Hello,

We sell outdoor gear to hikers and holidaymakers, and we want a foldable quadcopter with a stabilised camera under our own label. Buyers carry it in a rucksack, open it without tools and film themselves for a quarter of an hour. We expect to sell 60,000 a year.

Folded, with its propellers on, it must go into a case of 170 x 130 x 75 mm inside. Open, the turning rotors must stay within our 360 mm square landing mat. Ready to fly it may weigh 420 g. It should hover for 0.28 hours (just under 17 minutes) on a charge, drawing 52 W at most from a 7.4 V pack, which is what our test benches are set up for. For light wind we want full lift of at least 1.6 times the weight. It must hold its position by itself.

The picture must be steadied in all three axes. The camera looks from level to straight down, keeps the horizon while the aircraft leans 30 degrees sideways, and smooths out 20 degrees of heading swing either way. It records on a microSD card. The pack comes out by hand and charges from USB-C.

A hard landing puts 10 N on a foot, with half of that sideways if the aircraft drifts. Nothing may break. It flies in dry weather up to 40 °C.

Later we'll sell a sensing head that clips onto the back. It fits a recess of 26 x 33 mm and needs a socket under a removable cover.

We can pay 60 dollars ex works. The maker is a plastics moulder with its own electronics line. Its tools take two side slides at most, and each assembly bench has one person with hand tools.

Please tell us what you'd propose.

Regards,
Product management, outdoor range

---

**What the weight and the charge allow**

I budget 369 g, of which about 120 g is battery. Hover then needs 0.369 x 9.81 = 3.6 N, or 0.9 N a rotor. The energy needed is 52 W x 0.28 h = 14.6 Wh. Two lithium-polymer cells of 2.2 Ah in series hold 7.4 x 2.2 = 16.3 Wh, and nine tenths of that just covers it. Cells of 1.8 Ah would hold only 13.3 Wh.

The rotors are 129 mm across. I expect each to need 0.0092 N m at 8,500 rpm in hover. At 2,200 rpm/V and 0.45 ohm the motor draws 2.3 A at 8,500/2,200 + 2.3 x 0.45 = 4.9 V, so four take 45 W and leave 7 W for the electronics. Rotors of 102 mm would fold smaller, but power rises as the diameter falls: 45 x 129/102 = 57 W, over the limit before the electronics are counted.

At full thrust a rotor gives about 1.6 N at 11,500 rpm and 0.0165 N m. That takes 4 A and 7.0 V, which the pack gives only while it is fairly full. The motors are bought 1503 outrunners, good for 2.8 A continuously and 4 A for short times. Each drives its rotor directly on two ball bearings.

**Two storeys of arms**

Fixed arms can't go into the case: the rotors' axes alone lie 198 x 188 mm apart. So all four arms fold about vertical pivots. The rear pair swings 130° forward, then the front pair 123.5° back over it.

If all arms lay at one level, they would have to rest side by side. One more 11 mm arm on each side would widen the folded aircraft from 114 to 136 mm, and the case allows 130. I therefore put the front motors' tops at 55.5 mm above the ground and the rear ones at 28.5. The rear blades reach up to about 35.3 mm, under front arms whose undersides lie at 39.2. The price is a pair of long front legs, which also give the two antennas a place away from the boards.

Each blade swings on its own screw, so that both lie along the arm when folded. Spin stretches them out. Diagonal rotors turn alike to hold a heading, so there are four blades of each hand.

**Hinges that stay open in flight**

In flight it is chiefly the motor's reaction torque that tries to turn an arm, 0.0165 N m at most. In each hub a spring presses an acetal cam with 18 N into a notch that lies 9° beyond the stop. The cam therefore rests on its ramp and keeps pressing the arm home. The ramp rises 0.7 mm in 21° (0.367 rad), so the torque is 18 x 0.7/0.367 = 34 N mm, or 0.034 N m without friction. A locking button would hold harder, but adds pieces and a step for the user. Flight alone doesn't call for it.

The pivot is a 4 mm post moulded on the main body. A collar and a skirt round the spring form the upper bearing and take the arm's moment off the post.

**Landing on the end of a long arm**

A rear foot stands 101 mm from its pivot along the arm, so 10 N makes 1.0 N m there. The rear root is only 6.3 mm high, so its side walls are 3.7 mm thick. At 13 mm from the pivot, 0.88 N m on a section of about 180 mm⁴ gives some 16 MPa. PC-ABS yields at about 50 MPa, so this section bears it; the hub's pocket and notches see more moment. Carbon tubes with moulded ends would be stiffer, but the price doesn't allow them.

A front leg takes 5 N from the side: 5 x 38 = 190 N mm at the top of its stalk, about 2 MPa. A gusset and two ribs carry this to the three motor screws.

**A hull built round the battery**

The pack is the heaviest piece, so it lies low in the middle and slides out at the tail. A latch on the pack holds it, and an off-centre rib lets it in one way up only. The USB-C socket is in the pack's front end, so the pack charges outside the aircraft.

A moulded tunnel over the pack carries the motor driver board. The sensing head's socket stands on that board, right under a snap-on hatch in a recess of 26 x 33 mm. The flight board, the radio with its card holder and a downward camera sit on a belly cover. For position holding there are a satellite receiver under the nose's crown and a compass in the tail, about 90 mm from the gimbal's nearest magnets.

**Keeping the camera still**

Yaw, roll and pitch each have a direct-drive motor with a Hall encoder. Geared servos are cheaper, but their backlash would show in the picture. The motors are rated for 2, 2 and 1.5 mN m. A mass of 30 g that hangs 1 mm off its axis needs 0.3 mN m, so balance within a few millimetres is enough.

The whole gimbal floats on four hollow silicone balls of about 0.4 N/mm each. With 30 g on them it swings at about 37 Hz, against 142 Hz from the rotors, and about a fourteenth of the shaking gets through.

**Mouldings that suit the price**

At 60,000 a year, moulding is the only way to make hull, arms and blades for this money. The hull and blades are ABS. The arms and the gimbal's carrying pieces are PC-ABS, as they are thin and loaded. Main hull walls are 1.5 mm, with draft along the draw. No tool needs more than two slides: main body, belly, hatch, yaw link and yoke use both. Thread-forming screws of two sizes go straight into the plastic and save inserts.

**Wires through a turning joint**

Three leads run from each motor through the arm and round the hinge's skirt, which keeps them off the spring. They are soldered into the driver board. Full power draws about 4 x 4 + 1 = 17 A, and the pack's protection board is rated for 20 A. The battery's two leads run side by side, so that their magnetic fields cancel near the compass. The camera's lead passes through its hollow pitch axle.

**One pair of hands**

Four sprung hinges can't be held shut at once by one person. So each is closed by itself with a push-on ring, with the body on its back. Then come the belly with the tunnel, the driver board and its soldering, the belly cover, the upper shell, the hatch and the blades.

For service, four screws release the belly cover with its boards. A motor is changed together with its arm. That means removing the upper shell, unsoldering the leads, and taking off the driver board, belly cover and belly, but the other three hinges stay shut.

**Against the brief**

- Folded size: met, 151 x 114 x 67 mm with the blades laid along the arms.
- Landing mat: met, 327 x 317 mm swept.
- Mass: 369 g by budget, to be weighed.
- Hover: 0.28 h at 52 W and 7.4 V by calculation, with no reserve; to be tested. Losses in the motor bridges and leads aren't in the 52 W, so that limit isn't shown until they are worked out and offset by less weight or power. The locking buttons aren't in the 369 g, so their weight must be saved elsewhere.
- Lift: 4 x 1.6/3.6 = 1.8 times the weight by calculation, to be tested. It fades as the pack empties: 1.6 times the weight takes about 3.6 A and 6.6 V at each motor. The voltage that reaches the motors under that load must be measured to the end of the charge, and stiffer cells chosen if it falls lower.
- Position holding: sensors provided, to be tested in flight.
- Camera: met for reach except straight down, with 90° down, 35° of roll and 25° of yaw each way. At 90° its travel ends, so any backward lean shifts the view; the pitch range must be extended by the greatest such lean. It tilts up only 20°, so in fast forward flight, nose down by more than that, the view would drop. The flight controller must therefore limit the forward lean to 15°, which leaves the camera 5° to steady the picture in gusts; this costs some speed. Steadiness is to be tested.
- Landing: not yet met when drifting. 16 and 2 MPa at the two sections worked out; hubs, hinges and feet are still to be calculated and tested. A drifting front foot can fold its arm: 5 N on a lever of 88 mm makes 0.44 N m, and the detent gives way at about 0.09 N m. Its turning blades can then hit the hull, so all four hinges need the locking button after all, with button and hub worked out for a rear foot's 5 x 101 = 505 N mm. The shallow rear roots are made for landings, not for falls.
- 40 °C: met when standing by calculation, to be tested; still open in flight, and for the fins just after landing. With its video side on, I estimate the radio's heat sink at 50 to 80 K above still air when standing, so 90 to 120 °C, where the ABS round it would soften, and its fins can be touched under the belly. So a temperature sensor is glued to the heat sink, and while the aircraft stands the flight board throttles the radio's video side and switches it off at 55 °C. The live picture may then drop out, but the control link stays on, as does the downward camera, which is fed by the same board and helps to hold the position from take-off. The radio may then turn no more than 0.4 W into heat, instead of 2.5 W: 80 x 0.4/2.5 = 13 K, or about 19 K because a cooler sink sheds heat less readily. That makes 59 °C at most once the heat of the flight has gone, which a finger can touch briefly. Just after landing the fins may be hotter, as the video side runs at full power in flight. I haven't worked that out; it must be measured before release, and if they can burn a finger, the flight board must throttle the video side in flight too. For cells, motors and driver board, flight at 40 °C isn't shown yet; their temperatures must be measured as well.
- No tools for arms and pack, USB-C, microSD and the head's 26 x 33 mm recess: met. Please tell me the head's weight and power, as neither is in the 369 g or the 52 W.
- Two slides and one person a bench: met without the locking buttons. Main body and belly already use both slides, so this must be checked again with the buttons in.
- 60 dollars: not costed, so open until parts, tools and assembly are priced. Moulded arms, screws without inserts and bought motors and radio serve it.

One more trade-off: the front tips pass the nose with only about 3.5 mm between them in plan. That keeps the arms short, but a bent arm would show there first. How much of that gap hinge play, tolerances and bending take must be settled before release.

The model that follows still lacks the locking buttons. I won't release it before they are in and tested, and the radio's switch-off is tested too. That switch-off and the lean limit belong in the firmware, which isn't part of this model.

design.py (build123d, millimetres) builds the pieces and their assembly, and ends with product, the parts list, where each made piece names the folder of its shop programs. Its other words: bodies: what moves as one, the first standing still; joins: how the copies of a body hold; joints: a tree, each at 0 in the pose drawn; stops: copies that meet at the end of a range; followers: pushed along until they touch; springs: their two ends; cables: drawn only; order: each copy with the way it comes from, and how far; show: about six seconds of the product at work; limbs: a latch, tab or flap that bends as part of its piece; yearly: how many are made in a year; spec: the ratings, loads, sizes and flows of such a product; drives: what moves each axis; tools: tool points with their payload; balances: it walks, flies, swims or balances. Part 1 of 3:

FILE: design.py
"""Folding camera quadcopter. The nose points to -y, the drone's left side to +x."""
import math
from functools import cache

from build123d import *


# ---- Axes
FRONT_PIVOT, FRONT_OPEN, FRONT_FOLD = (31, -12.4), -35, 123.5
REAR_PIVOT, REAR_OPEN, REAR_FOLD = (27, 61), 40, -130
FRONT_REACH, REAR_REACH, REAR_OFFSET = 83, 98.2, 5  # pivot to rotor, along and across the arm
FRONT_BELL, REAR_BELL = 55.5, 28.5  # height of the motors' tops
YAW_Y, PITCH_Y, GIMBAL_Z = -27, -36, 23.5

# ---- Mouldings and their screws
WALL, THIN, DRAFT, PLAY, LEAD_IN = 1.5, 1.2, 1, 0.1, 0.3
BODY_SCREW, BODY_SCREW_L, BODY_PILOT, BODY_HOLE, BODY_WELL, BODY_BOSS = 2, 6, 1.6, 2.3, 4.3, 4.2
SMALL_SCREW, SMALL_SCREW_L, SMALL_PILOT, SMALL_HOLE, SMALL_WELL, SMALL_BOSS = 1.4, 4, 1.1, 1.7, 3.1, 3.3
MOTOR_SCREW, MOTOR_HOLE, MOTOR_SCREW_L, GIMBAL_SCREW_L = 1.6, 1.9, 5, 3

# ---- Hull
SEAM, FRONT_SEAM, REAR_SEAM, BELLY_Z, CHIN_Z = 54, 40.2, 23.3, 14, 43
SEAM_DROP, TAIL_Y, CHIN_END, FLOOR_END = (44, 50.5), 84, -22, -5
# The back: y, crown height, half width and height of its edge, half width at the seam
SPINE = [(-66, 59.8, 13, 58.9, 22), (-55, 63.8, 15, 62.9, 24), (-44, 66, 17, 64.5, 26.5), (-30, 66.8, 18.6, 65.2, 29.5),
         (-15, 67, 19.3, 65.4, 31.5), (0, 66.9, 19.4, 65.2, 31.1), (15, 66.5, 19.4, 64.7, 28.8), (30, 65.8, 19.1, 64, 26.9),
         (45, 64.6, 18.4, 63, 25.4), (60, 62.9, 17.3, 61.6, 24.1), (74, 60.7, 16.4, 59.7, 23.1), (88, 57.9, 15.4, 57.2, 22.2)]
# The nose and shoulders: y, ridge x and z, widest x, cheek z, chin x and z
SNOUT = [(-66, 23.5, 59.9, 30.2, 50.6, 16, 51), (-56, 25.3, 63.1, 31.2, 49.6, 17, 48.8), (-45, 27.2, 64.4, 32, 49.3, 18, 45.3),
         (-33, 28.6, 64.8, 32.6, 49.6, 19, 41.5), (-19, 29.1, 64.8, 32.9, 50, 20, 39.5), (10, 28.6, 63.6, 32.4, 50, 20, 39)]
SHOULDER_END, SHOULDER_R = [(36, -1.5), (15, 9.5)], 4  # where the shoulders run out, at the seam
PROW = [(44, -52), (52.5, -61.9), (55.5, -62.3), (59, -61.2), (63, -57.9), (68, -50)]  # z and y of the nose's middle line; its lip lies between the second and third
PROW_SWEEP = 9  # how far the nose falls back at x = 34
BAND_SEAM = [(0, -57), (10, -56.7), (17.5, -55), (23, -51.8), (28, -47.6), (36, -41.5)]
LAMP_X, LAMP_Y, LAMP_Z, LAMP_TURN = 23.6, -55.6, 55.9, 42
LAMP_W, LAMP_H, LENS_W, LENS_H, LENS_T, LED_Y = 8.2, 9.4, 10.2, 11.6, 1.1, -49
SCOOP_X, SCOOP_Y, SCOOP_Z = 14, -46.6, 62.7
HATCH_X, HATCH_Y, HATCH_R, HATCH_FLOOR = 13, (-3, 30), 3, 63.2
HOOK_X, HOOK_W, HOOK_T, HOOK_Z, BARB = 11.2, 6, 1.25, 59.8, 0.5
PAD_X, PAD_Y, PAD_Z, PAD_D, PAD_TILT = 14.9, 66.3, 62.7, 12.4, 7
LOBE_X, LOBE_Y, LOBE_R = 17.9, 80.5, 5.9
GILL_Y, GILL_L = (35.5, 46), 8
# The flanks: z, then x at the front hinge, behind the step, at y = 45, at y = 62 and at the tail
FLANK_Y = (CHIN_END, 28, 31, 45, 62, TAIL_Y)
FLANK = [(REAR_SEAM, 21.7, 21.4, 21.2, 20.6, 19.6), (FRONT_SEAM, 22.6, 22.9, 22.6, 21.9, 20.7), (SEAM, 23.3, 26.2, 24.9, 23.5, 21.9)]
LEDGE_Z, EAR_Z = 52.9, 50
EAR = [(21.5, -22), (32.6, -22), (36.2, -18), (37.2, -13), (37.2, -5.5), (32, -1), (21.5, -1)]
BULGE = [(17, 50.5), (27, 51.8), (32.2, 54.6), (34, 60.5), (34, 72), (31.6, 79), (24.5, 83.3), (17, 83.4)]
BULGE_RISE = [(REAR_SEAM, 0), (25.7, 0.3), (28.9, 3), (31.2, 9.5)]  # height, and how far the outline has drawn in
BULGE_R, SWELL, SWELL_R, SWELL_TOP = 4, (20.4, 75.5), 2.9, 35  # the round of the jaws' corners; the domed swelling on each flank
BELLY_FRONT, BELLY_R = (0.5, -6.5), 2.4  # y at its bottom and at its top; the round of its lower edge
NOSE_SCREW, TAIL_SCREW, BAND_SCREW = (24.5, -35), (13.8, PAD_Y), (9, -52.5, 56.5)
TUNNEL_SCREWS = [(13.5, 4.4), (21.2, 75)]
LIP_H, LIP_Y, TAB_Y, TAB_DROP = 1.2, (8, 27), (38, 57), 2  # the lips and tabs that line up the hull's seams

# ---- Hinges
HUB_R, POCKET_R, HUB_FLOOR, POST_D, COLLAR_DEPTH = 6.3, 5.1, 2.3, 4, 1.2
SKIRT_D, SKIRT_BORE, SKIRT_GAP = 8.2, 6.4, 0.25  # the skirt stands between the spring and the wires, and keys the cam; its end clears the hub's floor
SHIM_D, SHIM_BORE, SHIM_T, RING_D, RING_T = 12, 4.2, 0.5, 9, 0.25  # nylon shim, and push-on retaining ring for a shaft of 4
SOCKET, JAW_T, JAW_PAD = 1.7, 2.3, 0.6
CAM_D, CAM_BORE, CAM_T, CAM_KEY_W, CAM_KEY_R = 6.1, 4.3, 1.6, 3.6, 4
LOBE_H, LOBE_TIP, LOBE_RAMP, LOBE_START = 0.7, 3, 21, 2.7  # the lobes' half tip and ramp are angles; the ramps rise at 25 degrees under the keys
NOTCH_PAST = 9  # each notch lies so far beyond its stop: the cam stays on the ramp and presses the arm home
SPRING_D, SPRING_WIRE, SPRING_L, SPRING_FREE, SPRING_COILS = 6, 0.8, 5.1, 6.6, 2.5  # 18 N as fitted and 23 N on the lobes' tips: an arm folds with 0.09 N m
FRONT_JAW, REAR_JAW = FRONT_SEAM, BELLY_Z + JAW_T  # the lower jaws' upper faces
CAM_LIFT = LOBE_H * NOTCH_PAST / LOBE_RAMP
STACK = SHIM_T + HUB_FLOOR + CAM_LIFT + CAM_T + SPRING_L

# ---- Arms, each along x from its pivot
ARM_W, SEAT_D, SEAT_DEPTH, SEAT_BLEND, BELL_GAP = 11, 18.4, 2.5, 4, 0.5
BELL_D, BELL_H, BASE_D, MOTOR_PCD = 18.4, 8.5, 15, 10  # 1503 motor foot: three M1.6 on a 10 circle
SHELF_SCREW, ROOT_L = 12.4, 10.4  # from the rotor's axis; from the pivot, as far as the stops bear on the arm and its walls are thick
SLOT_ROOF, WIRE_LINE = 1.3, -0.3  # over the wires in the hub, and their place across its slot
# root_wall: the side walls from the hub to where the arm deepens; they taper out along the kink
ARMS = {
    "front": dict(pivot=FRONT_PIVOT, open=FRONT_OPEN, fold=FRONT_FOLD, reach=FRONT_REACH, side=0, bell=FRONT_BELL, jaw=FRONT_JAW,
                  root_top=49.8, bottom=39.2, seat_bottom=39.2, roof=(50, 52.5), ramp=(12, 21), kink=(14, 17), root_wall=2.8, gap=(64, 200), sill=1.4, way=0, leg=-55, lead=185,
                  root=[(0, -ARM_W / 2), (14, -ARM_W / 2), (14, ARM_W / 2), (0, ARM_W / 2)]),
    "rear": dict(pivot=REAR_PIVOT, open=REAR_OPEN, fold=REAR_FOLD, reach=REAR_REACH, side=REAR_OFFSET, bell=REAR_BELL, jaw=REAR_JAW,
                 root_top=23.1, bottom=13.9, seat_bottom=10, roof=(27, 23.5), ramp=(21, 29), kink=(25, 31), root_wall=3.7, gap=(100, 250), sill=0, way=25, leg=60, lead=180,
                 root=[(3.6, -4.6), (8.5, -1.8), (13, REAR_OFFSET - ARM_W / 2), (13, REAR_OFFSET + ARM_W / 2), (-1.6, 5.6)]),
}
LEG_OUT, LEG_TOP, LEG_TIP, COLLAR_H = 7.8, (7.4, 10.6), (4.8, 6.2), 3.6  # sections: along the radius, across
FOOT_OUT, FOOT_TOP, PAD_T = 6.2, (5.2, 7.2), 1.5

# ---- Blades: distance from the pivot, leading and trailing edge, height, pitch angle, thickness
BLADE_PIVOT, BLADE_HUB_D, BLADE_HUB_H = 5.3, 7.2, 6
BLADE = [(2.4, 1.9, -1.9, 3.3, 20, 2.4), (6, 3, -3.5, 3.4, 22, 2), (12, 5.5, -6.6, 3.2, 23, 1.55), (20, 7.3, -8.7, 3.3, 20, 1.4), (29, 7.3, -8.8, 3.6, 19, 1.3),
         (39, 6.2, -7.7, 4.2, 17, 1.25), (48, 4.8, -6.4, 4.9, 15, 1.15), (54.5, 3.3, -5, 5.4, 14, 1.1), (59, 1.2, -3.4, 5.8, 13, 1)]
# The section between its round nose and its bevel: share of the chord, of the thickness over the least wall, and of the camber
FOIL, CAMBER = [(0, 0, 0), (0.12, 0.6, 0.5), (0.33, 1, 0.97), (0.66, 0.55, 0.8), (1, 0, 0)], 0.035
BLADE_WALL, BLADE_BEVEL, BLADE_EDGE = 0.95, 0.9, 0.3  # ABS fills no thinner wall, so the trailing edge runs out in a short bevel
BLADE_SWING = (-130, 134)  # a blade swings until it meets the other one's hub
SHOULDER_D, SHOULDER_L, SCREW_HEAD_D, SCREW_HEAD_H, BLADE_THREAD, BLADE_THREAD_L = 3, 4.6, 4.6, 1.3, 2, 2.6

# ---- Gimbal
CAMERA_W, CAMERA_H, CAMERA_NOSE, LENS_X, LENS_D = 21.6, 17, 12.5, -4.9, 6.2
POD_IN, POD_OUT, POD_R, POD_TAIL, POD_TAIL_H, CAP_T = 11.3, 18, 8.6, 12, 13.6, 1.2
GIMBAL_MOTOR_D, GIMBAL_MOTOR_L, GIMBAL_PCD, PITCH_MOTOR_L = 12, 7, 6, 5.2
ROLL_Y, LINK_TOP, LINK_BOTTOM, LINK_W, LINK_BACK, CUP_D = -19, 41.4, 37.5, 13, 2.2, 15  # ROLL_Y: the roll rotor's face
PLATE_Z, PLATE_T = LINK_TOP + GIMBAL_MOTOR_L, 1.4
DAMPERS, DAMPER_NECK, DAMPER_D = [(s * 14, y) for y in (-33, -13) for s in (1, -1)], 7, 10.2
DAMPER_WALL, YAW_STOP = 0.5, (13.8, -18.9)
CAMERA_SCREWS = [(3, 3.7), (3, -3.7)]

# ---- Battery and boards
CELL = (30, 70, 9.8)
BATTERY_W, BATTERY_H, BATTERY_Y, BATTERY_Z, BATTERY_WALL, BATTERY_CAP = 32.8, 23.6, 9.6, REAR_SEAM, 1.1, 4.6
BATTERY_NOSE, FINGER_LIP = 1, (24, 1.6, 2)  # the nose's chamfers; width, thickness and depth
CASE_PINS, CASE_PIN_D, CASE_PIN_H = [(14, 12), (17.3, 86)], 1.3, 2  # they line up tray and lid while the seam is bonded; the rear pair has more play, for the halves' shrinkage
KEY_RIB_X, KEY_RIB_W, KEY_RIB_H = 6, 1.2, 1.3  # on the lid only: upside down, the pack doesn't enter the mouth
LATCH_W, LATCH_ROOT, LATCH_H, LATCH_BEND, RIDGE_H = 14, 68, 1.2, 6, 3
LATCH_TOP, LATCH_GAP = BATTERY_Z + BATTERY_H + 3.5, (1.4, 2.2)  # the tongue stands over the closed lid: the gap at its root and at its end. 5 to 6 N free it
TUNNEL_TOP, TUNNEL_END = BATTERY_Z + BATTERY_H + 0.3 + THIN, 78
CONTACT_W, CONTACT_H = 14, 6
BOARD_T = 1.2
DRIVER_BOARD, DRIVER_AT, DRIVER_HOLES = (38, 58), (0, 31, 50), [(s * 15.7, y) for y in (-20, 26.2) for s in (1, -1)]
FLIGHT_BOARD, FLIGHT_AT, FLIGHT_HOLES = (26, 35), (0, 24.6, 21), [(s * 10.3, y) for y in (-14.8, 14.8) for s in (1, -1)]
GIMBAL_BOARD, GIMBAL_BOARD_AT, GIMBAL_HOLES = (38, 32), (0, -23, 52.6), [(s * 15.2, 0) for s in (1, -1)]
VIDEO_BOARD, VIDEO_AT, VIDEO_HOLES, SHIELD_H = (23, 29), (0, 66, 18), [(9.3, -12.6), (-9.3, 12.6)], 1.4
SINK, SINK_BASE, FINS, FIN_T, FIN_PITCH, FIN_H = (20, 21), 1, 8, 0.9, 2.7, 5.6  # the fins stand out through the belly cover
HEAT_SENSOR, HEAT_SENSOR_AT = (1.6, 0.8, 0.8), (5.5, VIDEO_AT[1] - SINK[1] / 2, VIDEO_AT[2] - SHIELD_H - SINK_BASE / 2)  # on the front edge of the heat sink's base
CARD, CARD_OUT, HOLDER, CARD_SLOT = (11, 15, 1), 1.5, (14, 14.5, 1.6), (12, 1.6)  # a microSD card, how far it stands out of its push-push holder, and its slot in the tail
CARD_Y, CARD_Z = VIDEO_AT[1] + VIDEO_BOARD[1] / 2, VIDEO_AT[2] + BOARD_T + HOLDER[2] / 2  # the holder's mouth
GPS_AT, GPS_HOLES = (0, -26, 59.2), [(12, 0), (-12, 0)]
COMPASS_AT, COMPASS_W, MODULE_T = (0, 73, 55.4), 10, 0.8
KEY_Y, KEY_D, FLOW_AT, FLOW_W = FLIGHT_AT[1] + 8, 6, (-7.8, 46.8), 6.4
COVER_X, COVER_Y, COVER_SCREWS, COVER_EAR = 13.3, (6.8, 80.6), [(15.8, 20), (15.8, 76)], 2.5
# Sockets and solder holes, each on its own board
DRIVER_LINK, LASER_PORT, GPS_PORT, GIMBAL_PORT, LAMP_PORT = (0, -24.4), (0, -17.5), (-9, -16.4), (9, -16.4), (14.8, -13.3)
BATTERY_PADS = {"VBAT": (10, -26.2), "GND": (14.7, -26.2)}  # side by side, so that the leads' fields cancel
PHASE_X, PHASE_Y, PHASE_PITCH = 15.7, {"front": -1.5, "rear": 15}, 3.7
FLIGHT_LINK, VIDEO_PORT, HEAT_PORT = (0, -12.9), (0, 14.3), (HEAT_SENSOR_AT[0], 14.3)
GIMBAL_FEED, GIMBAL_PORTS = (14.6, 12.8), {"yaw": (-9, -13.7), "roll": (-5.3, 13.7), "pitch": (5.3, 13.7), "sensor": (-14.3, 13.7)}


# ---- Shapes that many features share
def lean(height, angle=DRAFT):
    return abs(height) * math.tan(math.radians(angle))


def polar(r, angle, centre=(0, 0)):
    return centre[0] + r * math.cos(math.radians(angle)), centre[1] + r * math.sin(math.radians(angle))


def turned(points, angle, centre=(0, 0)):
    return [polar(math.hypot(x, y), angle + math.degrees(math.atan2(y, x)), centre) for x, y in points]


def rect(x0, x1, y0, y1):
    return [(x0, y0), (x1, y0), (x1, y1), (x0, y1)]


def centred(w, h, x=0, y=0):
    return rect(x - w / 2, x + w / 2, y - h / 2, y + h / 2)


def symmetric(half):
    return [*half, *((-x, y) for x, y in reversed(half) if x)]


def inset(points, d):
    """The polygon with each side moved inward by d."""
    ring = [Vector(*p) for p in points]
    way = math.copysign(1, sum(a.cross(b).Z for a, b in zip(ring, ring[1:] + ring[:1])))
    out = []
    for before, p, after in zip(ring[-1:] + ring[:-1], ring, ring[1:] + ring[:1]):
        m, n = (Vector(0, 0, way).cross(e).normalized() for e in (p - before, after - p))
        out.append(tuple(p + (m + n) * (d / (1 + m.dot(n))))[:2])
    return out


def outline(points, z=0, r=0):
    wire = Wire.make_polygon([(x, y, z) for x, y in points])
    return Face(wire).fillet_2d(r, wire.vertices()).outer_wire() if r > 0 else wire


def block(points, z0, z1, draft=DRAFT, r=0, on=Plane.XY):
    """A prism that has this outline at z0 and narrows toward z1 by the draft."""
    if not draft:
        return Solid.extrude(on * Face(outline(points, z0, r)), on.z_dir * (z1 - z0))
    step = lean(z1 - z0, draft)
    return Solid.make_loft([on * outline(points, z0, r), on * outline(inset(points, step), z1, r and max(r - step, 0.2))], True)


def peg(at, d, z0, z1, draft=DRAFT, on=Plane.XY):
    """A round that has this diameter at z0 and narrows toward z1 by the draft."""
    foot = Plane(on.from_local_coords((*at, z0)), x_dir=on.x_dir, z_dir=on.z_dir * math.copysign(1, z1 - z0))
    return Solid.make_cone(d / 2, d / 2 - lean(z1 - z0, draft), abs(z1 - z0), foot) if draft else Solid.make_cylinder(d / 2, abs(z1 - z0), foot)


def lead_in(at, d, z, out=1, on=Plane.XY):
    """The chamfer of a bore whose mouth lies at z and faces up (1) or down (-1)."""
    return peg(at, d - 2 * PLAY, z - out * (LEAD_IN + PLAY), z + out * PLAY, -45, on)


def both(*solids):
    return [s for solid in solids for s in (solid, solid.mirror(Plane.YZ))]


ALONG_X = Plane.YZ  # outlines in y and z, heights are x
ALONG_Y = Plane.XZ  # outlines in x and z, heights are -y
ADD, CUT, KEEP = Mode.ADD, Mode.SUBTRACT, Mode.INTERSECT


def across(points, half=60):
    """A side view in y and z, carried through the whole width."""
    return block(points, -half, half, 0, on=ALONG_X)


def slab(z0, z1):
    return block(centred(300, 300), z0, z1, 0)


def between(rows, y):
    """A row of sizes at y, straight between the given rows."""
    a, b = next((a, b) for a, b in zip(rows, rows[1:]) if y <= b[0])
    return [u + (v - u) * (y - a[0]) / (b[0] - a[0]) for u, v in zip(a, b)]


# ---- The hull's skin: with a wall, each gives the room inside
def section(y, points, arcs):
    """A closed section at y; the points that arcs numbers are the middles of arcs."""
    ring = [Vector(x, y, z) for x, z in points]
    ends = [k for k in range(len(ring)) if k not in arcs]
    return Wire([Edge.make_three_point_arc(ring[a], ring[(a + 1) % len(ring)], ring[b]) if (a + 1) % len(ring) in arcs else Edge.make_line(ring[a], ring[b])
                 for a, b in zip(ends, ends[1:] + ends[:1])])


@cache
def spine(wall=0):
    return Solid.make_loft([section(y, inset(symmetric([(0, top), (x, z), (seam - 0.2, SEAM + 1.2), (seam + 0.8, SEAM - 4.8)]), wall), [0])
                            for y, top, x, z, seam in SPINE])


@cache
def snout(wall=0):
    return Solid.make_loft([section(y, inset(symmetric([(0, z - 1.1), (x, z), (wide - 1.1, 2 * SEAM - cheek), (wide, SEAM), (wide - 1.1, cheek), (chin_x, chin_z)]), wall), [0, 3, 8])
                            for y, x, z, wide, cheek, chin_x, chin_z in SNOUT])


def facet(depth=0):
    """The plane of the left headlight, looking outward."""
    return Plane((LAMP_X, LAMP_Y, LAMP_Z), x_dir=(*polar(1, LAMP_TURN), 0), z_dir=(*polar(1, LAMP_TURN - 90), 0)).offset(-depth)


def prow(wall=0):
    """All that lies behind the nose's front and its two lamp facets."""
    levels = []
    for z, y in PROW:
        y += wall * (1 + abs(z - LAMP_Z) / 12)
        left, middle, right = Vector(-34, y + PROW_SWEEP, z), Vector(0, y, z), Vector(34, y + PROW_SWEEP, z)
        levels.append(Wire([Edge.make_three_point_arc(left, middle, right), *Wire.make_polygon([right, (34, -30, z), (-34, -30, z), left], close=False).edges()]))
    return Solid.make_loft(levels[:3], True).fuse(Solid.make_loft(levels[2:])).cut(*both(block(centred(60, 60), 0, 20, 0, on=facet(wall and wall + LENS_T - 0.2))))


def behind_band(gap=0):
    """All that lies behind the nose band's seam."""
    line = [Vector(x, y + gap, 0) for x, y in symmetric(BAND_SEAM[::-1])]
    back = Wire.make_polygon([line[-1], (-60, line[0].Y), (-60, 120), (60, 120), (60, line[0].Y), line[0]], close=False)
    return Solid.extrude(Face(Wire([Edge.make_spline(line), *back.edges()])), (0, 0, 90))


def shoulders(wall=0):
    (x, y), inner = SHOULDER_END
    solid = snout(wall) & block(inset(symmetric([(x + 12, -90), (x + 12, y - 6), inner]), wall * 1.6), SEAM - 1, 67, 35)
    return solid if wall else solid.fillet(SHOULDER_R, [e for e in solid.edges() if e.center().Y > -8 and abs(e.center().X) > 16 and e.center().Z > SEAM])


def back_skin():
    """Spine and shoulders, blended where the shoulders run out."""
    skin, flanks = (spine() & tail_end()).fuse(shoulders()), spine().shell()
    return skin.fillet(SHOULDER_R, [e for e in skin.edges() if abs(e.center().X) > 19 and -6 < e.center().Y < 3 and e.center().Z > SEAM + 1.3 and flanks.distance_to(e @ 0.5) < 0.01])


def lobe(wall, up):
    """A rounded corner of the tail: a cone along y that ends in a ball."""
    r, start, end = LOBE_R - wall, Vector(LOBE_X, LOBE_Y - 12, SEAM), Vector(LOBE_X, LOBE_Y, SEAM)
    rim, tip, side = end + Vector(0, 0, -up * r), end + Vector(0, r, 0), start + Vector(0, 0, -up * (r - 1.6))
    profile = Wire([Edge.make_line(start, side), Edge.make_line(side, rim), Edge.make_three_point_arc(rim, end + Vector(0, 1, -up) * (r / 2 ** 0.5), tip), Edge.make_line(tip, start)])
    return Solid.revolve(Face(profile), 360, Axis(start, (0, 1, 0)))


PAD_PLANE = Plane((PAD_X, PAD_Y, PAD_Z), x_dir=(1, 0, 0), z_dir=(0, 0, 1)).rotated((-3, PAD_TILT, 0))
SCOOP = symmetric([(SCOOP_X - 1.2, -62), (SCOOP_X, SCOOP_Y)])
HATCH = rect(-HATCH_X, HATCH_X, *HATCH_Y)
HATCH_END = HATCH_Y[1] - 0.3  # the rear gap is wider, for the gate's scar
HOOK_Y = sum(HATCH_Y) / 2
HOOK_SLOT = rect(HOOK_X - HOOK_T - 0.9, HOOK_X + PLAY, HOOK_Y - HOOK_W / 2 - 0.3, HOOK_Y + HOOK_W / 2 + 0.3)
SOCKET_WINDOW = centred(12, 5, 0, HOOK_Y)  # the laser head's plug goes through it
GROOVE = [(57.5, 61.5), (74, 60.3), (74, 66), (57.3, 66)]
TAIL_STEP = [(73, 60.9), (TAIL_Y + 2, 57.2), (TAIL_Y + 2, 66), (73, 66)]


def tail_end(wall=0):
    return across([(-80, 40), (TAIL_Y - wall, 40), (TAIL_Y - wall, SEAM + 1), (TAIL_Y - wall - 4, SEAM + 12), (-80, SEAM + 20)])


def gill(y):
    ends = []
    for at in (y, y + GILL_L):
        _, _, x, z, seam = between(SPINE, at)
        low = Vector(x, z) + Vector(seam - 0.2 - x, SEAM + 1.2 - z) * 0.78
        ends.append(Wire.make_polygon([(x + 0.1, at, z - 0.7), (low.X - 0.8, at, low.Y), (low.X + 3, at, low.Y), (low.X + 3, at, z + 2), (x - 0.6, at, z + 2)]))
    return Solid.make_loft(ends, True)


def make_upper_shell():
    with BuildPart() as room:
        add((spine(WALL) & tail_end(WALL), shoulders(WALL)))
        add(both(lobe(WALL, 1), peg((PAD_X, PAD_Y), PAD_D - 2 * WALL + 2.2, SEAM - 1, PAD_Z - 3.2, 8)))
        add(block(inset(SCOOP, -WALL), SCOOP_Z - WALL, 70, -20, 2.5), mode=CUT)
        add(block(inset(HATCH, -WALL), HATCH_FLOOR - WALL, 70, -3, HATCH_R + WALL), mode=CUT)
        add(block([(55, 60.4), (TAIL_Y + 2, 55.9), (TAIL_Y + 2, 66), (54, 66)], -11.8, 11.8, 0, on=ALONG_X), mode=CUT)
    with BuildPart() as shell:
        add(back_skin())
        add(both(lobe(0, 1), peg((PAD_X, PAD_Y), PAD_D + 3.6, SEAM - 1, PAD_Z + 2, 10.5).cut(block(centred(30, 30), 0, 9, 0, on=PAD_PLANE))))
        add(behind_band(PLAY) & slab(SEAM, 80), mode=KEEP)
        # Recesses: nose scoop, hatch, gills, the round pads' dishes and the tongue between them
        add(block(SCOOP, SCOOP_Z, 70, -25, 1.5), mode=CUT)
        add(block(HATCH, HATCH_FLOOR, 70, -DRAFT, HATCH_R), mode=CUT)
        add(both(*(gill(y) for y in GILL_Y), peg((0, 0), PAD_D - 2.4, -0.9, 2, -10, PAD_PLANE)), mode=CUT)
        add(both(block(GROOVE, 7.2, 10.6, 0, on=ALONG_X).cut(peg((PAD_X, PAD_Y), PAD_D + 3.8, SEAM - 1, PAD_Z + 2, 10.5))), mode=CUT)
        add(block(TAIL_STEP, -10.2, 10.2, 0, on=ALONG_X), mode=CUT)
        add(room.part, mode=CUT)
        # Collars for the hatch's hooks, and the window to the laser head's socket
        add(both(block(inset(HOOK_SLOT, -1.1), HOOK_Z, HATCH_FLOOR - 0.5, -DRAFT)))
        add([*both(block(HOOK_SLOT, HOOK_Z, HATCH_FLOOR + 1, -DRAFT)), block(SOCKET_WINDOW, HATCH_FLOOR - 2, HATCH_FLOOR + 1, -3, 1)], mode=CUT)
        # Bosses for the body screws and the satellite receiver, tabs and the compass's seat
        for at, top in ((NOSE_SCREW, 63.6), (TAIL_SCREW, PAD_Z - 2.2)):
            add(both(peg(at, BODY_BOSS, SEAM, top, -DRAFT)))
            add(both(peg(at, BODY_PILOT, SEAM, SEAM + 5.4, 0)), mode=CUT)
        for y in TAB_Y:  # ribs whose tabs reach down inside the main body's flanks
            x, seam = between(list(zip(FLANK_Y[1:], FLANK[-1][1:])), y + 0.5)[1] - WALL - 2 * PLAY, between(SPINE, y)[4]
            tab = [(x - 1.8, SEAM + 5), (x - 1.7, SEAM - TAB_DROP), (x - 0.8, SEAM - TAB_DROP), (x, SEAM), (seam - 1, SEAM), (seam - 1, SEAM + 5)]
            add(both(block(tab, -y - 0.5, -y + 0.5, 0, on=ALONG_Y) & spine(WALL / 2)))
        x, y, z = COMPASS_AT  # a frame with a rebate for the compass
        add(block(centred(COMPASS_W + 2.2, COMPASS_W + 2.2, x, y), z, z + 5, -DRAFT).cut(block(centred(COMPASS_W - 1.6, COMPASS_W - 1.6, x, y), z, z + 5)) & spine(WALL / 2))
        add(block(centred(COMPASS_W + 0.3, COMPASS_W + 0.3, x, y), z, z + MODULE_T), mode=CUT)
        for x, y in GPS_HOLES:
            add(peg((x, GPS_AT[1] + y), SMALL_BOSS, GPS_AT[2] + MODULE_T, 65.3, -DRAFT))
            add(peg((x, GPS_AT[1] + y), SMALL_PILOT, GPS_AT[2], GPS_AT[2] + 4.7, 0), mode=CUT)
    return shell.part


def make_hatch():
    edge = inset(rect(-HATCH_X, HATCH_X, HATCH_Y[0], HATCH_END), 0.2)
    with BuildPart() as hatch:
        add(block(edge, HATCH_FLOOR, 70, DRAFT, HATCH_R - 0.2) & spine())
        add(block(inset(edge, 1.1), HATCH_FLOOR - 1, 70, DRAFT, HATCH_R - 1.3) & spine(1.1), mode=CUT)
        # Each side wall is relieved round a hook; the gap takes a finger nail
        add(both(block(rect(HOOK_X + 0.3, HATCH_X + 1, HOOK_Y - HOOK_W / 2 - 1, HOOK_Y + HOOK_W / 2 + 1), HATCH_FLOOR - 1, 70, DRAFT)), mode=CUT)
        root, inner = 65.2, HOOK_X - HOOK_T
        # The barb has a ramp of 30 degrees going in and one of 45 coming out: about 15 N pull the hatch off
        crest, end = HOOK_X + PLAY + BARB, HOOK_Z - 2
        hook = [(inner, root), (inner + 0.1, end), (HOOK_X - 0.1, end), (crest, HOOK_Z - BARB - 0.3), (crest, HOOK_Z - BARB), (HOOK_X, HOOK_Z + PLAY), (HOOK_X, root)]
        add(both(block(hook, -HOOK_Y - HOOK_W / 2, -HOOK_Y + HOOK_W / 2, 0, on=ALONG_Y)))
    return hatch.part


def lamp_tube(w, h, y0, y1, x=LAMP_X, z=LAMP_Z, draft=DRAFT):
    """An oval along y that has these sizes at y0 and narrows toward y1."""
    return Solid.make_loft([Wire([Edge.make_ellipse(h / 2 - less, w / 2 - less, Plane((x, y, z), x_dir=(0, 0, 1), z_dir=(0, 1, 0)))])
                            for y, less in ((y0, 0), (y1, lean(y1 - y0, draft)))], True)


def outside_facet(depth):
    return block(centred(60, 60), 0, 30, 0, on=facet(depth))


def make_nose_band():
    x, y, z = BAND_SCREW
    with BuildPart() as band:
        add((spine() & slab(SEAM + 3, 80), snout()))
        add(prow(), mode=KEEP)
        add(behind_band(), mode=CUT)
        add(snout(WALL) & prow(WALL), mode=CUT)
        add(both(lamp_tube(LENS_W + 0.3, LENS_H + 0.3, -62, -47) & outside_facet(LENS_T)), mode=CUT)
        add(both(lamp_tube(LAMP_W + 0.3, LAMP_H + 0.3, -62, -46)), mode=CUT)
        add(both(peg((x, z), BODY_BOSS, -y, 63, -DRAFT, ALONG_Y) & prow(WALL / 2)))
        add(both(peg((x, z), BODY_PILOT, -y, -y + 5.6, 0, ALONG_Y)), mode=CUT)
    return band.part


# The lamp's pieces are drawn on the lamp's axis; half a turn about it gives the right-hand ones.
LAMP_AT = Pos(LAMP_X, LAMP_Y, LAMP_Z)


def make_headlight_lens():
    with BuildPart() as lens:
        add((lamp_tube(LENS_W + 0.1, LENS_H + 0.1, -62, -47) & outside_facet(LENS_T)).cut(outside_facet(0)).moved(LAMP_AT.inverse()))
    return lens.part


def make_reflector():
    throat = LED_Y - 1.2
    with BuildPart() as bowl:
        add(lamp_tube(LAMP_W + 0.1, LAMP_H + 0.1, -62, LED_Y).cut(outside_facet(LENS_T)).moved(LAMP_AT.inverse()))
        add(Solid.make_loft([Wire([Edge.make_ellipse(h / 2, w / 2, Plane((0, y - LAMP_Y, 0), x_dir=(0, 0, 1), z_dir=(0, 1, 0)))])
                             for y, w, h in ((throat, 3.8, 4), (throat - 2, 5.5, 6.3), (throat - 5.5, 6.2, 7.4), (throat - 11, 6.5, 7.7))]), mode=CUT)
        add(peg((0, 0), 3.2, LAMP_Y - LED_Y - 1, LAMP_Y - throat + 1, 0, ALONG_Y), mode=CUT)  # takes a 3 mm LED
    return bowl.part


def trunk(wall=0):
    levels = []
    for z, *xs in FLANK:
        half = list(zip((xs[0], *xs), FLANK_Y))
        half[-1] = (half[-1][0], TAIL_Y - lean(SEAM - z))
        half[0] = (half[0][0], half[0][1] - 3 * wall)
        levels.append(outline(inset(symmetric(half), wall), z))
    return Solid.make_loft(levels, True)


def ledge():
    side = [Vector(row[4], row[0], LEDGE_Z) for row in SPINE[4:]]
    other = [Vector(-p.X, p.Y, p.Z) for p in side]
    rim = Wire([Edge.make_spline(side), Edge.make_line(side[-1], other[-1]), Edge.make_spline(other), Edge.make_line(other[0], side[0])])
    return Solid.extrude(Face(rim), (0, 0, SEAM - LEDGE_Z)) & block(rect(-50, 50, -8, LOBE_Y - 3), 0, 80, 0)


def bulge(wall=0):
    """The upper jaw of the left rear hinge."""
    levels = []
    for k, (z, drawn) in enumerate(BULGE_RISE):
        points = [(x - min(drawn * (x - 17) / 15, drawn), y + drawn * (68 - y) / 30) for x, y in BULGE]
        levels.append(outline([(min(x, 16 - wall) if x < 19 else x, y) for x, y in inset(points, wall)], z - wall * min(k / 2.5, 1), max(BULGE_R - wall - drawn / 3, 0.4)))
    return Solid.make_loft(levels, True)


def swelling():
    with BuildPart() as swell:
        add(peg(SWELL, 2 * SWELL_R, BULGE_RISE[2][0] - 1, SWELL_TOP + SWELL_R, 4))
        fillet(swell.edges().group_by(Axis.Z)[-1], SWELL_R - 0.9)
    return swell.part


def upper_side():
    """What lies above the seam between main body and belly."""
    return across([(-90, FRONT_SEAM), (SEAM_DROP[0], FRONT_SEAM), (SEAM_DROP[1], REAR_SEAM), (110, REAR_SEAM), (110, 90), (-90, 90)])


def on_arm(kind, points, folded=False):
    arm = ARMS[kind]
    return turned(points, arm["open"] + arm["fold"] * folded, arm["pivot"])


def hinge_post(arm):
    """The pivot. It is longer than the stack with the spring free, so that shim and ring are centred before the ring is pushed home.
    Its end stands in a socket of the belly and takes the hinge screw."""
    tip, seat, at = arm["jaw"] - SOCKET, arm["jaw"] + STACK, arm["pivot"]
    post = peg(at, POST_D, tip + LEAD_IN, seat + 0.6, -0.5).fuse(peg(at, POST_D, tip + LEAD_IN, tip, 35))
    return post.cut(peg(at, BODY_PILOT + 0.05, tip, tip + 7, 0.6))


def hinge_collar(arm, top):
    """Collar and skirt are the hub's upper bearing: they take the stop's force and the arm's moment off the post.
    The cam's keys slide in two slots of the skirt."""
    at, end, foot = arm["pivot"], arm["root_top"] - COLLAR_DEPTH, arm["jaw"] + SHIM_T + HUB_FLOOR + SKIRT_GAP
    slots = block(centred(CAM_KEY_W + 2 * PLAY, 2 * POCKET_R, *at), foot, foot + LOBE_H + CAM_T + PLAY, 0.6)
    collar = peg(at, 2 * POCKET_R - 1.5 * PLAY, end, top, -0.6).fuse(peg(at, SKIRT_D, foot, end + 0.5, -0.5))
    return collar.cut(slots, peg(at, SKIRT_BORE, foot, top, 0.5))


WIRE_GATE = rect(19, 24.4, -13.4, -6.2)  # the front motors' wires come in through it
MOUTH_TOP, MOUTH_LEAD_IN = BATTERY_Z + BATTERY_H + 0.2, 0.5
BATTERY_MOUTH = symmetric([(BATTERY_W / 2 + 0.55, REAR_SEAM - 2), (BATTERY_W / 2 + 0.25, MOUTH_TOP), (LATCH_W / 2 + 0.4, MOUTH_TOP), (LATCH_W / 2 + 0.3, LATCH_TOP + 0.2)])
YAW_WELL = GIMBAL_MOTOR_D + 4
FLOOR_WAY = symmetric([(4, YAW_Y + 4), (8.2, YAW_Y + 10), (8.2, YAW_Y + 17.5)])  # the gimbal's leads swing in it with the yaw, and their plugs pass it


def spigot(at):
    """Stands on a screw's well and centres the upper shell's boss."""
    return peg(at, BODY_WELL + 2.3, SEAM, SEAM + LIP_H).cut(peg(at, BODY_BOSS + 2 * PLAY, SEAM, SEAM + 2, -DRAFT), lead_in(at, BODY_BOSS + 2 * PLAY, SEAM + LIP_H))


def ledge_lip():
    """Stands inside the upper shell's rim along the ledge; its top leans in with the shell's roof."""
    ends = []
    for y in LIP_Y:
        x = between(SPINE, y)[4] - WALL - 0.2
        ends.append(Wire.make_polygon([(x + u, y, SEAM + v) for u, v in ((0.05, -0.3), (-0.1, 0.5), (-0.7, LIP_H), (-1.2, LIP_H), (-1.3, -0.3))]))
    return Solid.make_loft(ends, True)


def make_main_body():
    side = ARM_W / 2 + 0.03
    chin = block(rect(-50, 50, -80, CHIN_END + 1), CHIN_Z, SEAM, 0)
    chin_room = block(rect(-50, 50, -80, CHIN_END - 0.4), CHIN_Z + WALL, SEAM + 1, -DRAFT)
    x, y, z = BAND_SCREW
    with BuildPart() as body:
        add((snout() & chin & behind_band(PLAY), trunk() & upper_side(), ledge()))
        add(both(block(EAR, EAR_Z, LEDGE_Z, -4), block(inset(EAR, -lean(LEDGE_Z - EAR_Z, 4)), LEDGE_Z, SEAM, 40), bulge(), lobe(0, -1) & slab(0, SEAM)))
        add(both(swelling()))
        add(snout(WALL) & chin_room, mode=CUT)
        add(trunk(WALL).cut(block(rect(-40, 40, -40, FLOOR_END), CHIN_Z, CHIN_Z + WALL, 0)), mode=CUT)
        add(both(bulge(WALL) & block(rect(0, 50, 0, TAIL_Y - 2.2), 0, 60, 0)), mode=CUT)
        add(block(BATTERY_MOUTH, -TAIL_Y - 6, -TAIL_Y + 4, 0, on=ALONG_Y), mode=CUT)
        add(block(BATTERY_MOUTH, MOUTH_LEAD_IN + 0.1 - TAIL_Y, -TAIL_Y - 0.1, -45, on=ALONG_Y), mode=CUT)
        # Front hinges: the stop for the open arm. The folded arm lies with its motor against the hull
        add(both(block([(22, CHIN_END + 0.2), (32.2, CHIN_END + 0.2), *on_arm("front", [(6.5, -side), (4, -side)]), (22, -19.2)], FRONT_SEAM, EAR_Z + 0.5, -DRAFT)))
        add(both(block(WIRE_GATE, CHIN_Z + WALL, SEAM + 1, -DRAFT), block(rect(20, 30, -19.5, -3), EAR_Z + 1.8, SEAM + 1, -3, 1)), mode=CUT)
        # The hinges' posts and collars. The rear springs are seated on a cross of ribs
        ribs = [block(centred(*size, *REAR_PIVOT), REAR_JAW + STACK, 31, -0.6) for size in ((SPRING_D + 1, THIN), (THIN, SPRING_D + 1))]
        add(both(hinge_collar(ARMS["front"], EAR_Z + 0.5), hinge_collar(ARMS["rear"], 31) & bulge(WALL / 2).fuse(slab(0, REAR_JAW + STACK))))
        add(both(*(solid & bulge(WALL / 2) for solid in (*ribs, peg(REAR_PIVOT, POST_D + 0.1, REAR_JAW + STACK + 0.3, 31, -0.6))), *(hinge_post(arm) for arm in ARMS.values())))
        # The floor that carries the gimbal, with two pegs that keep a hand from winding up its cables
        add(both(peg(YAW_STOP, 3.2, CHIN_Z + 0.5, FRONT_SEAM)))
        add([peg((0, YAW_Y), YAW_WELL, CHIN_Z - 1, CHIN_Z + 3, 0), block(FLOOR_WAY, CHIN_Z - 1, CHIN_Z + 3, 0, 1.5), *(peg(at, DAMPER_NECK, CHIN_Z - 1, CHIN_Z + 3, 0) for at in DAMPERS)], mode=CUT)
        # Wells for the nose screws, and forks for the nose band's screws
        add(both(peg(NOSE_SCREW, BODY_WELL + 2.5, SEAM, CHIN_Z + 0.5, -DRAFT) & snout(WALL / 2)))
        add(both(peg(NOSE_SCREW, BODY_WELL, SEAM - 1.4, CHIN_Z - 1, -DRAFT), peg(NOSE_SCREW, BODY_HOLE, SEAM - 2, SEAM + 1, 0)), mode=CUT)
        add(both(spigot(NOSE_SCREW), ledge_lip()))
        add(both(block(rect(x - 3.4, x + 3.4, y, y + 1.4), z + 2.2, 48.4, -0.6)))
        add(both(block(rect(x - BODY_HOLE / 2, x + BODY_HOLE / 2, y - 1, y + 3), z - BODY_HOLE / 2, z + 4, -DRAFT)), mode=CUT)
    return body.part


def belly_tub(wall=0):
    levels = []
    for z, front, x, tail in ((BELLY_Z, BELLY_FRONT[0], 19.7, 18.6), (CHIN_Z, BELLY_FRONT[1], 22.1, 20.4)):
        half = [(x - 3, front), (x, front + 3), (x, SEAM_DROP[1]), (tail, TAIL_Y - lean(SEAM - z))]
        levels.append(outline(inset(symmetric(half), wall), z))
    tub = Solid.make_loft(levels, True) & slab(BELLY_Z + wall, 60)
    return tub.fillet(BELLY_R - wall, tub.edges().group_by(Axis.Z)[0])


def rear_sweep():
    """The room that the left rear arm's root swings through; its two ends are the stops."""
    root = inset(ARMS["rear"]["root"], -0.03)
    return [*on_arm("rear", [(40, root[3][1]), root[3], root[4]]), REAR_PIVOT, *on_arm("rear", [*root[:3], (14, root[2][1])], True), (50, 47)]


FRONT_VENTS, BELLY_VENTS = (1.8, 5.4, 9, 12.6), (44.6, 48.6)
RAIL_X, RAILS, CROSS_RIBS = (13.6, 14.8), [(BATTERY_Y, 52), (69.2, TAIL_Y - 1.5)], (13, 43)  # the rear wires and the tail screws' driver pass between the rails
BELLY_FOOT, FRONT_WALL_X = (16, 8.5), 18.8
TRAY = [(16 if x < 18 else x, y) for x, y in BULGE]  # the lower jaw of the left rear hinge


def front_vents():
    return both(*(block(rect(x - 0.8, x + 0.8, BELLY_Z + 3.5, BELLY_Z + 14), -2, 8, 0, on=ALONG_Y) for x in FRONT_VENTS))


def card_funnel():
    """Leads the card through the tail's wall to its holder, and lets a finger nail push it in."""
    w, h = CARD_SLOT
    return Solid.make_loft([ALONG_Y * outline(rect(-w / 2 - side, w / 2 + side, CARD_Z - h / 2 - below, CARD_Z + h / 2 + above), -y)
                            for y, side, below, above in ((CARD_Y, 0, 0, 0), (CARD_Y + 1, 0.1, 0.1, 0.1), (TAIL_Y, 2.6, 2.4, 0.9))], True)

def make_belly():
    floor, jaw = BELLY_Z + WALL, [(min(x, 19) if x < 22 else x, y) for x, y in EAR[:-1]] + [(19, -1)]
    with BuildPart() as belly:
        add(belly_tub().cut(upper_side().cut(block(rect(-FRONT_WALL_X, FRONT_WALL_X, -20, FLOOR_END), 0, CHIN_Z, 0))))
        add(both(block(TRAY, REAR_SEAM, BELLY_Z, 2, BULGE_R), block(jaw, FRONT_JAW, FRONT_JAW - JAW_T, 5)))
        add([belly_tub(WALL), *both(block([(10 if x < 20 else x, y) for x, y in inset(TRAY, WALL)], REAR_SEAM, floor, 2, BULGE_R - WALL))], mode=CUT)
        add(both(peg(REAR_PIVOT, 2 * HUB_R - 0.6, floor - 0.3, REAR_JAW, 3)))
        add(both(block(rear_sweep(), REAR_JAW + 0.1, REAR_SEAM + 1, -DRAFT)), mode=CUT)
        for at, z in ((arm["pivot"], arm["jaw"]) for arm in ARMS.values()):  # sockets for the posts and their rings
            add(both(peg(at, POST_D + 3, z - JAW_T + 0.5, z - JAW_T - JAW_PAD, 15)))
            add(both(peg(at, RING_D + 0.4, z - RING_T - 0.05, z + 1, 0), peg(at, POST_D + 1.5 * PLAY, z - SOCKET, z, 0), lead_in(at, POST_D + 1.5 * PLAY, z - RING_T - 0.05), peg(at, BODY_HOLE, z - 4, z, 0)), mode=CUT)
        add(both(peg(REAR_PIVOT, 2 * HUB_R + 0.4, REAR_JAW, REAR_SEAM + 1, -DRAFT)), mode=CUT)
        add(both(peg(BELLY_FOOT, 3.6, BELLY_Z + 0.5, BELLY_Z - 5, 5)))
        add(front_vents(), mode=CUT)
        # The battery slides in over a chamfered sill and along two broken rails, whose front stretches begin with a ramp
        sill, half = TAIL_Y - lean(SEAM - REAR_SEAM), BATTERY_W / 2 + 0.5
        add(across([(sill - MOUTH_LEAD_IN - 1, REAR_SEAM + 1), (sill + 1, REAR_SEAM + 1), (sill + 1, REAR_SEAM - MOUTH_LEAD_IN - 1)], half), mode=CUT)
        add(both(*(block(rect(*RAIL_X, *ends), BATTERY_Z, floor - 0.3, -0.6) for ends in RAILS)))
        add(across([(RAILS[0][1] - 6, BATTERY_Z + 0.3), (RAILS[0][1] + 1, BATTERY_Z + 0.3), (RAILS[0][1] + 1, BATTERY_Z - 1.8)], RAIL_X[1] + 0.5), mode=CUT)
        add(both(*(block(rect(RAIL_X[0] + 0.5, 19.2, y - 0.6, y + 0.6), BATTERY_Z - 1.5, floor - 0.3, -0.6) for y in CROSS_RIBS)))
        add(both(block(rect(20, 20.9, 2, 40), FRONT_SEAM + LIP_H, FRONT_SEAM - 8, -0.6)))  # lips inside the main body's flanks
        add(block(rect(-CARD_SLOT[0] / 2 - 3, CARD_SLOT[0] / 2 + 3, CARD_Y + 0.5, sill - 1), REAR_SEAM, floor, -0.6))
        add(card_funnel(), mode=CUT)
        # Bosses for the tunnel
        for at in TUNNEL_SCREWS:
            add(both(peg(at, BODY_BOSS, REAR_SEAM, floor - 0.3, -DRAFT)))
            add(both(peg(at, BODY_PILOT + 0.05, REAR_SEAM, floor, 0.6)), mode=CUT)
        # The opening for the belly cover, with a roofed recess for each of its ears
        ear_top = BELLY_Z + COVER_EAR
        for x, y in COVER_SCREWS:
            add(both(trimmed(block(rect(COVER_X - 1, x + 3.9, y - 3.9, y + 3.9), floor - 0.3, ear_top + THIN, r=1), WALL / 2), peg((x, y), SMALL_BOSS, ear_top + 3.6, ear_top + 0.5, -DRAFT)))
            add(both(cover_ear((x, y), 1.5 * PLAY), peg((x, y), SMALL_PILOT, ear_top, ear_top + 4, 0)), mode=CUT)
        add([block(inset(COVER, -1.5 * PLAY), BELLY_Z - 1, ear_top + 2, 0, 1.6), *screw_ways()], mode=CUT)
    return belly.part


COVER = rect(-COVER_X, COVER_X, *COVER_Y)


def cover_ear(at, more=0):
    (x, y), r = at, SMALL_WELL / 2 + 1 + more
    return block(rect(COVER_X - 3, x + r, y - r, y + r), BELLY_Z, BELLY_Z + COVER_EAR, r=2)


def trimmed(solid, wall=0):
    """Ahead of the rear hinges' jaws, an ear and its roof follow the belly's round edge."""
    return solid & belly_tub(wall) if solid.center().Y < SEAM_DROP[0] else solid


def screw_ways():
    """A driver reaches the tail screws through these and the empty battery bay."""
    return both(peg(TAIL_SCREW, BODY_WELL + PLAY, BELLY_Z - 1, BELLY_Z + WALL + 0.5, 0))


def fin_window():
    return block(centred((FINS - 1) * FIN_PITCH + FIN_T + 0.5, SINK[1] + 0.5, *VIDEO_AT[:2]), BELLY_Z - 1, BELLY_Z + WALL + 0.2, 0)


def make_belly_cover():
    """Carries flight board, video board, key and downward camera. Their cables all come in at its front end,
    so that it swings down to be unplugged while the hinges stay shut."""
    floor = BELLY_Z + WALL
    with BuildPart() as cover:
        add(block(COVER, BELLY_Z, floor, r=1.5))
        for at in COVER_SCREWS:
            add(both(trimmed(cover_ear(at))))
            add(both(peg(at, SMALL_WELL, BELLY_Z - 1, BELLY_Z + COVER_EAR - THIN, 0), peg(at, SMALL_HOLE, BELLY_Z, floor + 2, 0)), mode=CUT)
        for (x, y, z), holes in (((*FLIGHT_AT[:2], FLIGHT_AT[2] - BOARD_T), FLIGHT_HOLES), (VIDEO_AT, VIDEO_HOLES)):
            add([peg((x + u, y + v), SMALL_BOSS, z, floor - 0.3, -DRAFT) for u, v in holes])
            add([peg((x + u, y + v), SMALL_PILOT, z, z - 3.3, 0) for u, v in holes], mode=CUT)
        add([fin_window(), *(block(centred(11, 1.8, 5, y), BELLY_Z - 1, floor + 1, 0, 0.8) for y in BELLY_VENTS)], mode=CUT)
        add(block(centred(FLOW_W + 2.6, FLOW_W + 2.6, *FLOW_AT), floor + 2.5, floor - 0.3, -DRAFT))
        add(block(centred(FLOW_W + 0.2, FLOW_W + 0.2, *FLOW_AT), floor, floor + 3, -DRAFT), mode=CUT)
        add([*(peg(at, d, BELLY_Z - 1, floor + 0.5, 0) for at, d in ((FLOW_AT, 4.2), ((0, KEY_Y), KEY_D + 0.4))), *screw_ways()], mode=CUT)
    return cover.part


# ---- Arms
def levels_of(arm):
    """Heights of the root's underside, the shelf beside the motor, and the deck that the motor stands on."""
    shelf = arm["bell"] - BELL_H - BELL_GAP
    return arm["jaw"] + SHIM_T, shelf, shelf - SEAT_DEPTH


def underside(arm):
    """The arm's lower edge in side view."""
    low, reach = levels_of(arm)[0], arm["reach"]
    drop = [(reach - 20, arm["bottom"]), (reach - 15.5, arm["seat_bottom"])] if arm["seat_bottom"] < arm["bottom"] else []
    return [(-20, low), (arm["kink"][0], low), (arm["kink"][1], arm["bottom"]), *drop, (reach + 20, arm["seat_bottom"])]


def side_cut(points):
    return block(points, -30, 30, 0, on=ALONG_Y)


def above_roof(arm, wall=0):
    """What is cut off the arm's top: root, ramp, sloping roof and shelf."""
    reach, side, (near, far), shelf = arm["reach"], arm["side"], arm["roof"], levels_of(arm)[1]
    top, (start, end) = max(near, far) + 0.2, arm["ramp"]
    profile = [(-20, arm["root_top"]), (start + wall / 4, arm["root_top"]), (end + wall / 4, top), (reach - 19 - wall / 2, top), (reach - 15.6 - wall / 2, shelf), (reach + 20, shelf), (reach + 20, 80), (-20, 80)]
    slope = (far - near) / ARM_W
    roof = [(side - 6, near - slope / 2), (side + 6, far + slope / 2), (side + 6, 80), (side - 6, 80)]
    return [side_cut([(x, z - wall) for x, z in profile]), block([(y, z - wall) for y, z in roof], start, reach - 15, 0, on=ALONG_X)]


def arm_plan(arm):
    side, root = arm["side"], arm["root"]
    near, far = (arm["reach"], side - ARM_W / 2), (arm["reach"], side + ARM_W / 2)
    return [*root[:3], near, far, *root[3:]] if side else [root[0], near, far, root[3]]


def drafted(points, arm, z0, z1):
    """A prism whose outline holds at the root's underside."""
    return block(inset(points, -lean(levels_of(arm)[0] - z0)), z0, z1)


def wire_slot(arm):
    """It flares where the wires turn into the hub's pocket."""
    slot = [(POCKET_R - 0.7, -1.7), (ROOT_L + 2, -1.7), (ROOT_L + 2, 1.7), (6.2, 1.7), (3.6, 3), (3.6, 0)]
    return block(turned(slot, arm["way"]), levels_of(arm)[0] - 1, arm["root_top"] - SLOT_ROOF)


def motor_screws(arm):
    return [polar(MOTOR_PCD / 2, arm["leg"] + 60 + 120 * k, (arm["reach"], arm["side"])) for k in range(3)]


def lead_hole(arm):
    """Where the motor's wires go down through the deck: between two of its screws, toward the root."""
    return polar(5.4, arm["lead"], (arm["reach"], arm["side"]))


def cover_screws(arm):
    return (arm["reach"] - SHELF_SCREW, arm["side"]), (arm["kink"][1] + 6, arm["side"])


def arm_body(kind):
    arm = ARMS[kind]
    (low, shelf, deck), rotor, bottom = levels_of(arm), (arm["reach"], arm["side"]), arm["seat_bottom"]
    below = side_cut([*underside(arm), (arm["reach"] + 20, 0), (-20, 0)])
    outer, inner = cover_screws(arm)
    with BuildPart() as channel:
        add(drafted(inset(arm_plan(arm), WALL), arm, bottom - 1, 56 if kind == "front" else 28))
        add([*above_roof(arm, WALL), peg(rotor, SEAT_D - 0.4, deck - WALL, 60, -DRAFT)], mode=CUT)
        (deepens, deep), half = arm["kink"], ARM_W / 2 - arm["root_wall"]
        walls = [[(x, arm["side"] + s * y) for x, y in ((0, half), (deepens, half), (deep, ARM_W / 2 - WALL + 0.3), (deep, ARM_W), (0, ARM_W))] for s in (1, -1)]
        add([block(points, arm["bottom"] - 0.1, 60, -0.6) for points in (rect(-10, ROOT_L, -15, 15), *walls)], mode=CUT)
        add([peg(rotor, SEAT_D - 2 * THIN, bottom - 1, deck - WALL), wire_slot(arm)])
    with BuildPart() as part:
        add([drafted(arm_plan(arm), arm, bottom - 1, max(arm["roof"]) + 1), peg((0, 0), 2 * HUB_R, low, arm["root_top"]), peg(rotor, SEAT_D + 0.2, bottom, shelf)])
        add([*above_roof(arm), below], mode=CUT)
        fillet([e for e in part.edges() if e.bounding_box().size.Z > 5 and 6 < arm["reach"] - e.center().X < 9 and abs(e.center().Y - arm["side"]) > 4], SEAT_BLEND)
        add(channel.part, mode=CUT)
        # The hub: a pocket for cam and spring, open toward the body for the wires, with a notch for each end of the swing
        floor, (start, end) = low + HUB_FLOOR, arm["gap"]
        add([peg((0, 0), 2 * POCKET_R - 0.1, floor, arm["root_top"] + 1, -0.6), lead_in((0, 0), 2 * POCKET_R, arm["root_top"])], mode=CUT)
        add([peg((0, 0), POST_D + 2 * PLAY, low - 1, floor, 0), lead_in((0, 0), POST_D + 2 * PLAY, floor)], mode=CUT)
        add(block([polar(3, end), polar(3, start), *(polar(9, start + (end - start) * k / 4) for k in range(5))], floor + arm["sill"], arm["root_top"] + 1, -DRAFT), mode=CUT)
        # Where no wires run, the pocket's wall is thicker under the collar
        top, sector = arm["root_top"] - COLLAR_DEPTH - 0.3, [(0, 0), *(polar(9, end + (328 - end) * k / 4) for k in range(5))]
        add((peg((0, 0), 2 * POCKET_R + 1, floor - 0.5, top, 0) & block(sector, floor - 0.5, top)).cut(peg((0, 0), SKIRT_D + 2 * PLAY, floor - 0.5, top, -0.6)))
        past = math.copysign(NOTCH_PAST, arm["fold"])
        free = peg((0, 0), 2 * CAM_KEY_R + PLAY, low, top, 0).fuse(block(turned(rect(0, 9, -2.2, 2.2), arm["way"]), low, top, 0))  # a notch may run out into the wires' slot
        for angle in (arm["open"] - past, arm["open"] + arm["fold"] + past):
            add([solid.rotate(Axis.Z, -angle) & free for solid in lobes(floor, POST_D / 2 - 0.5, POCKET_R - 0.4)], mode=CUT)
        # The motor's seat
        add([peg(rotor, BASE_D + 0.3, deck, shelf + 1, -DRAFT), lead_in(rotor, BASE_D + 0.3, shelf)], mode=CUT)
        add([peg(at, d, deck - 2, deck + 1, 0) for at, d in ((rotor, 3), (lead_hole(arm), 3.6), *((at, MOTOR_HOLE) for at in motor_screws(arm)))], mode=CUT)
        # The wire cover's screws: one sunk into the shelf, one from below
        add([peg(outer, SMALL_WELL + 1.9, shelf - 2.5, shelf - 0.5, -DRAFT), peg(inner, SMALL_BOSS, arm["bottom"] + 2.4, sum(arm["roof"]) / 2 - 0.7, -DRAFT)])
        add([peg(outer, SMALL_WELL, shelf - 1.5, shelf + 1, 0), peg(outer, SMALL_HOLE, shelf - 3, shelf, 0), peg(inner, SMALL_PILOT, arm["bottom"], arm["bottom"] + 6.2, 0)], mode=CUT)
    return part.part


def lobes(z, start, reach):
    """The cam's two lobes under the level z, along y. Their ramps run out from the axis, so that they bear along their length."""
    tip, foot = (math.tan(math.radians(angle)) for angle in (LOBE_TIP, LOBE_TIP + LOBE_RAMP))
    corners = [(-foot, z), (-tip, z - LOBE_H), (tip, z - LOBE_H), (foot, z), (foot, z + 0.3), (-foot, z + 0.3)]
    return [Solid.make_loft([Wire.make_polygon([(y * slant, y, level) for slant, level in corners]) for y in (s * start, s * reach)], True) for s in (1, -1)]


def make_front_arm_left():
    return arm_body("front")


def make_rear_arm_left():
    return arm_body("rear")


def mirrored(part, plane=Plane.XZ):
    with BuildPart() as other:
        add(part.mirror(plane))
    return other.part


def make_front_arm_right():
    return mirrored(arm_body("front"))


def make_rear_arm_right():
    return mirrored(arm_body("rear"))


def wire_cover(kind):
    """Closes the arm from below; it is drawn on the arm's middle line."""
    arm = ARMS[kind]
    (outer, _), (inner, _) = cover_screws(arm)
    shelf, start, half = levels_of(arm)[1], arm["kink"][1] + 0.5, ARM_W / 2 - WALL - PLAY
    lower = [(start, arm["bottom"]), *underside(arm)[3:-1], (arm["reach"], arm["seat_bottom"])]
    upper = [(x + 0.4 * (0 < k < len(lower) - 1), z + THIN) for k, (x, z) in enumerate(lower)]
    with BuildPart() as cover:
        add(block(lower + upper[::-1], -half, half, 0, on=ALONG_Y))
        add(peg((arm["reach"], 0), SEAT_D - 2 * THIN + 0.3, 0, 60, 0), mode=CUT)
        add([peg((outer, 0), SMALL_BOSS, shelf - 2.5, arm["seat_bottom"] + 0.5, -DRAFT), peg((inner, 0), SMALL_WELL + 2, arm["bottom"] + 2.4, arm["bottom"] + 0.5, -DRAFT)])
        add([peg((outer, 0), SMALL_PILOT, shelf - 2, shelf - 6.1, 0), peg((inner, 0), SMALL_WELL, arm["bottom"] - 1, arm["bottom"] + 1.3, 0), peg((inner, 0), SMALL_HOLE, arm["bottom"], arm["bottom"] + 3, 0)], mode=CUT)
    return cover.part


def make_front_wire_cover():
    return wire_cover("front")


def make_rear_wire_cover():
    return wire_cover("rear")


SCREW_GRIP, GATE_FLAT = 3, 7.3  # from the motor screws' heads to the motor's foot; from the rotor's axis
PLUG, PLUG_H = (2.4, 3.6), 2.5  # the foot pad's plug
LEG_HOLLOW = rect(6.2, 9.4, -2.4, 2.4)  # takes the antenna
GUSSET, GUSSET_T = (-3, 8), 3  # under the front leg's disc: where it starts, and how far down the stalk it ends
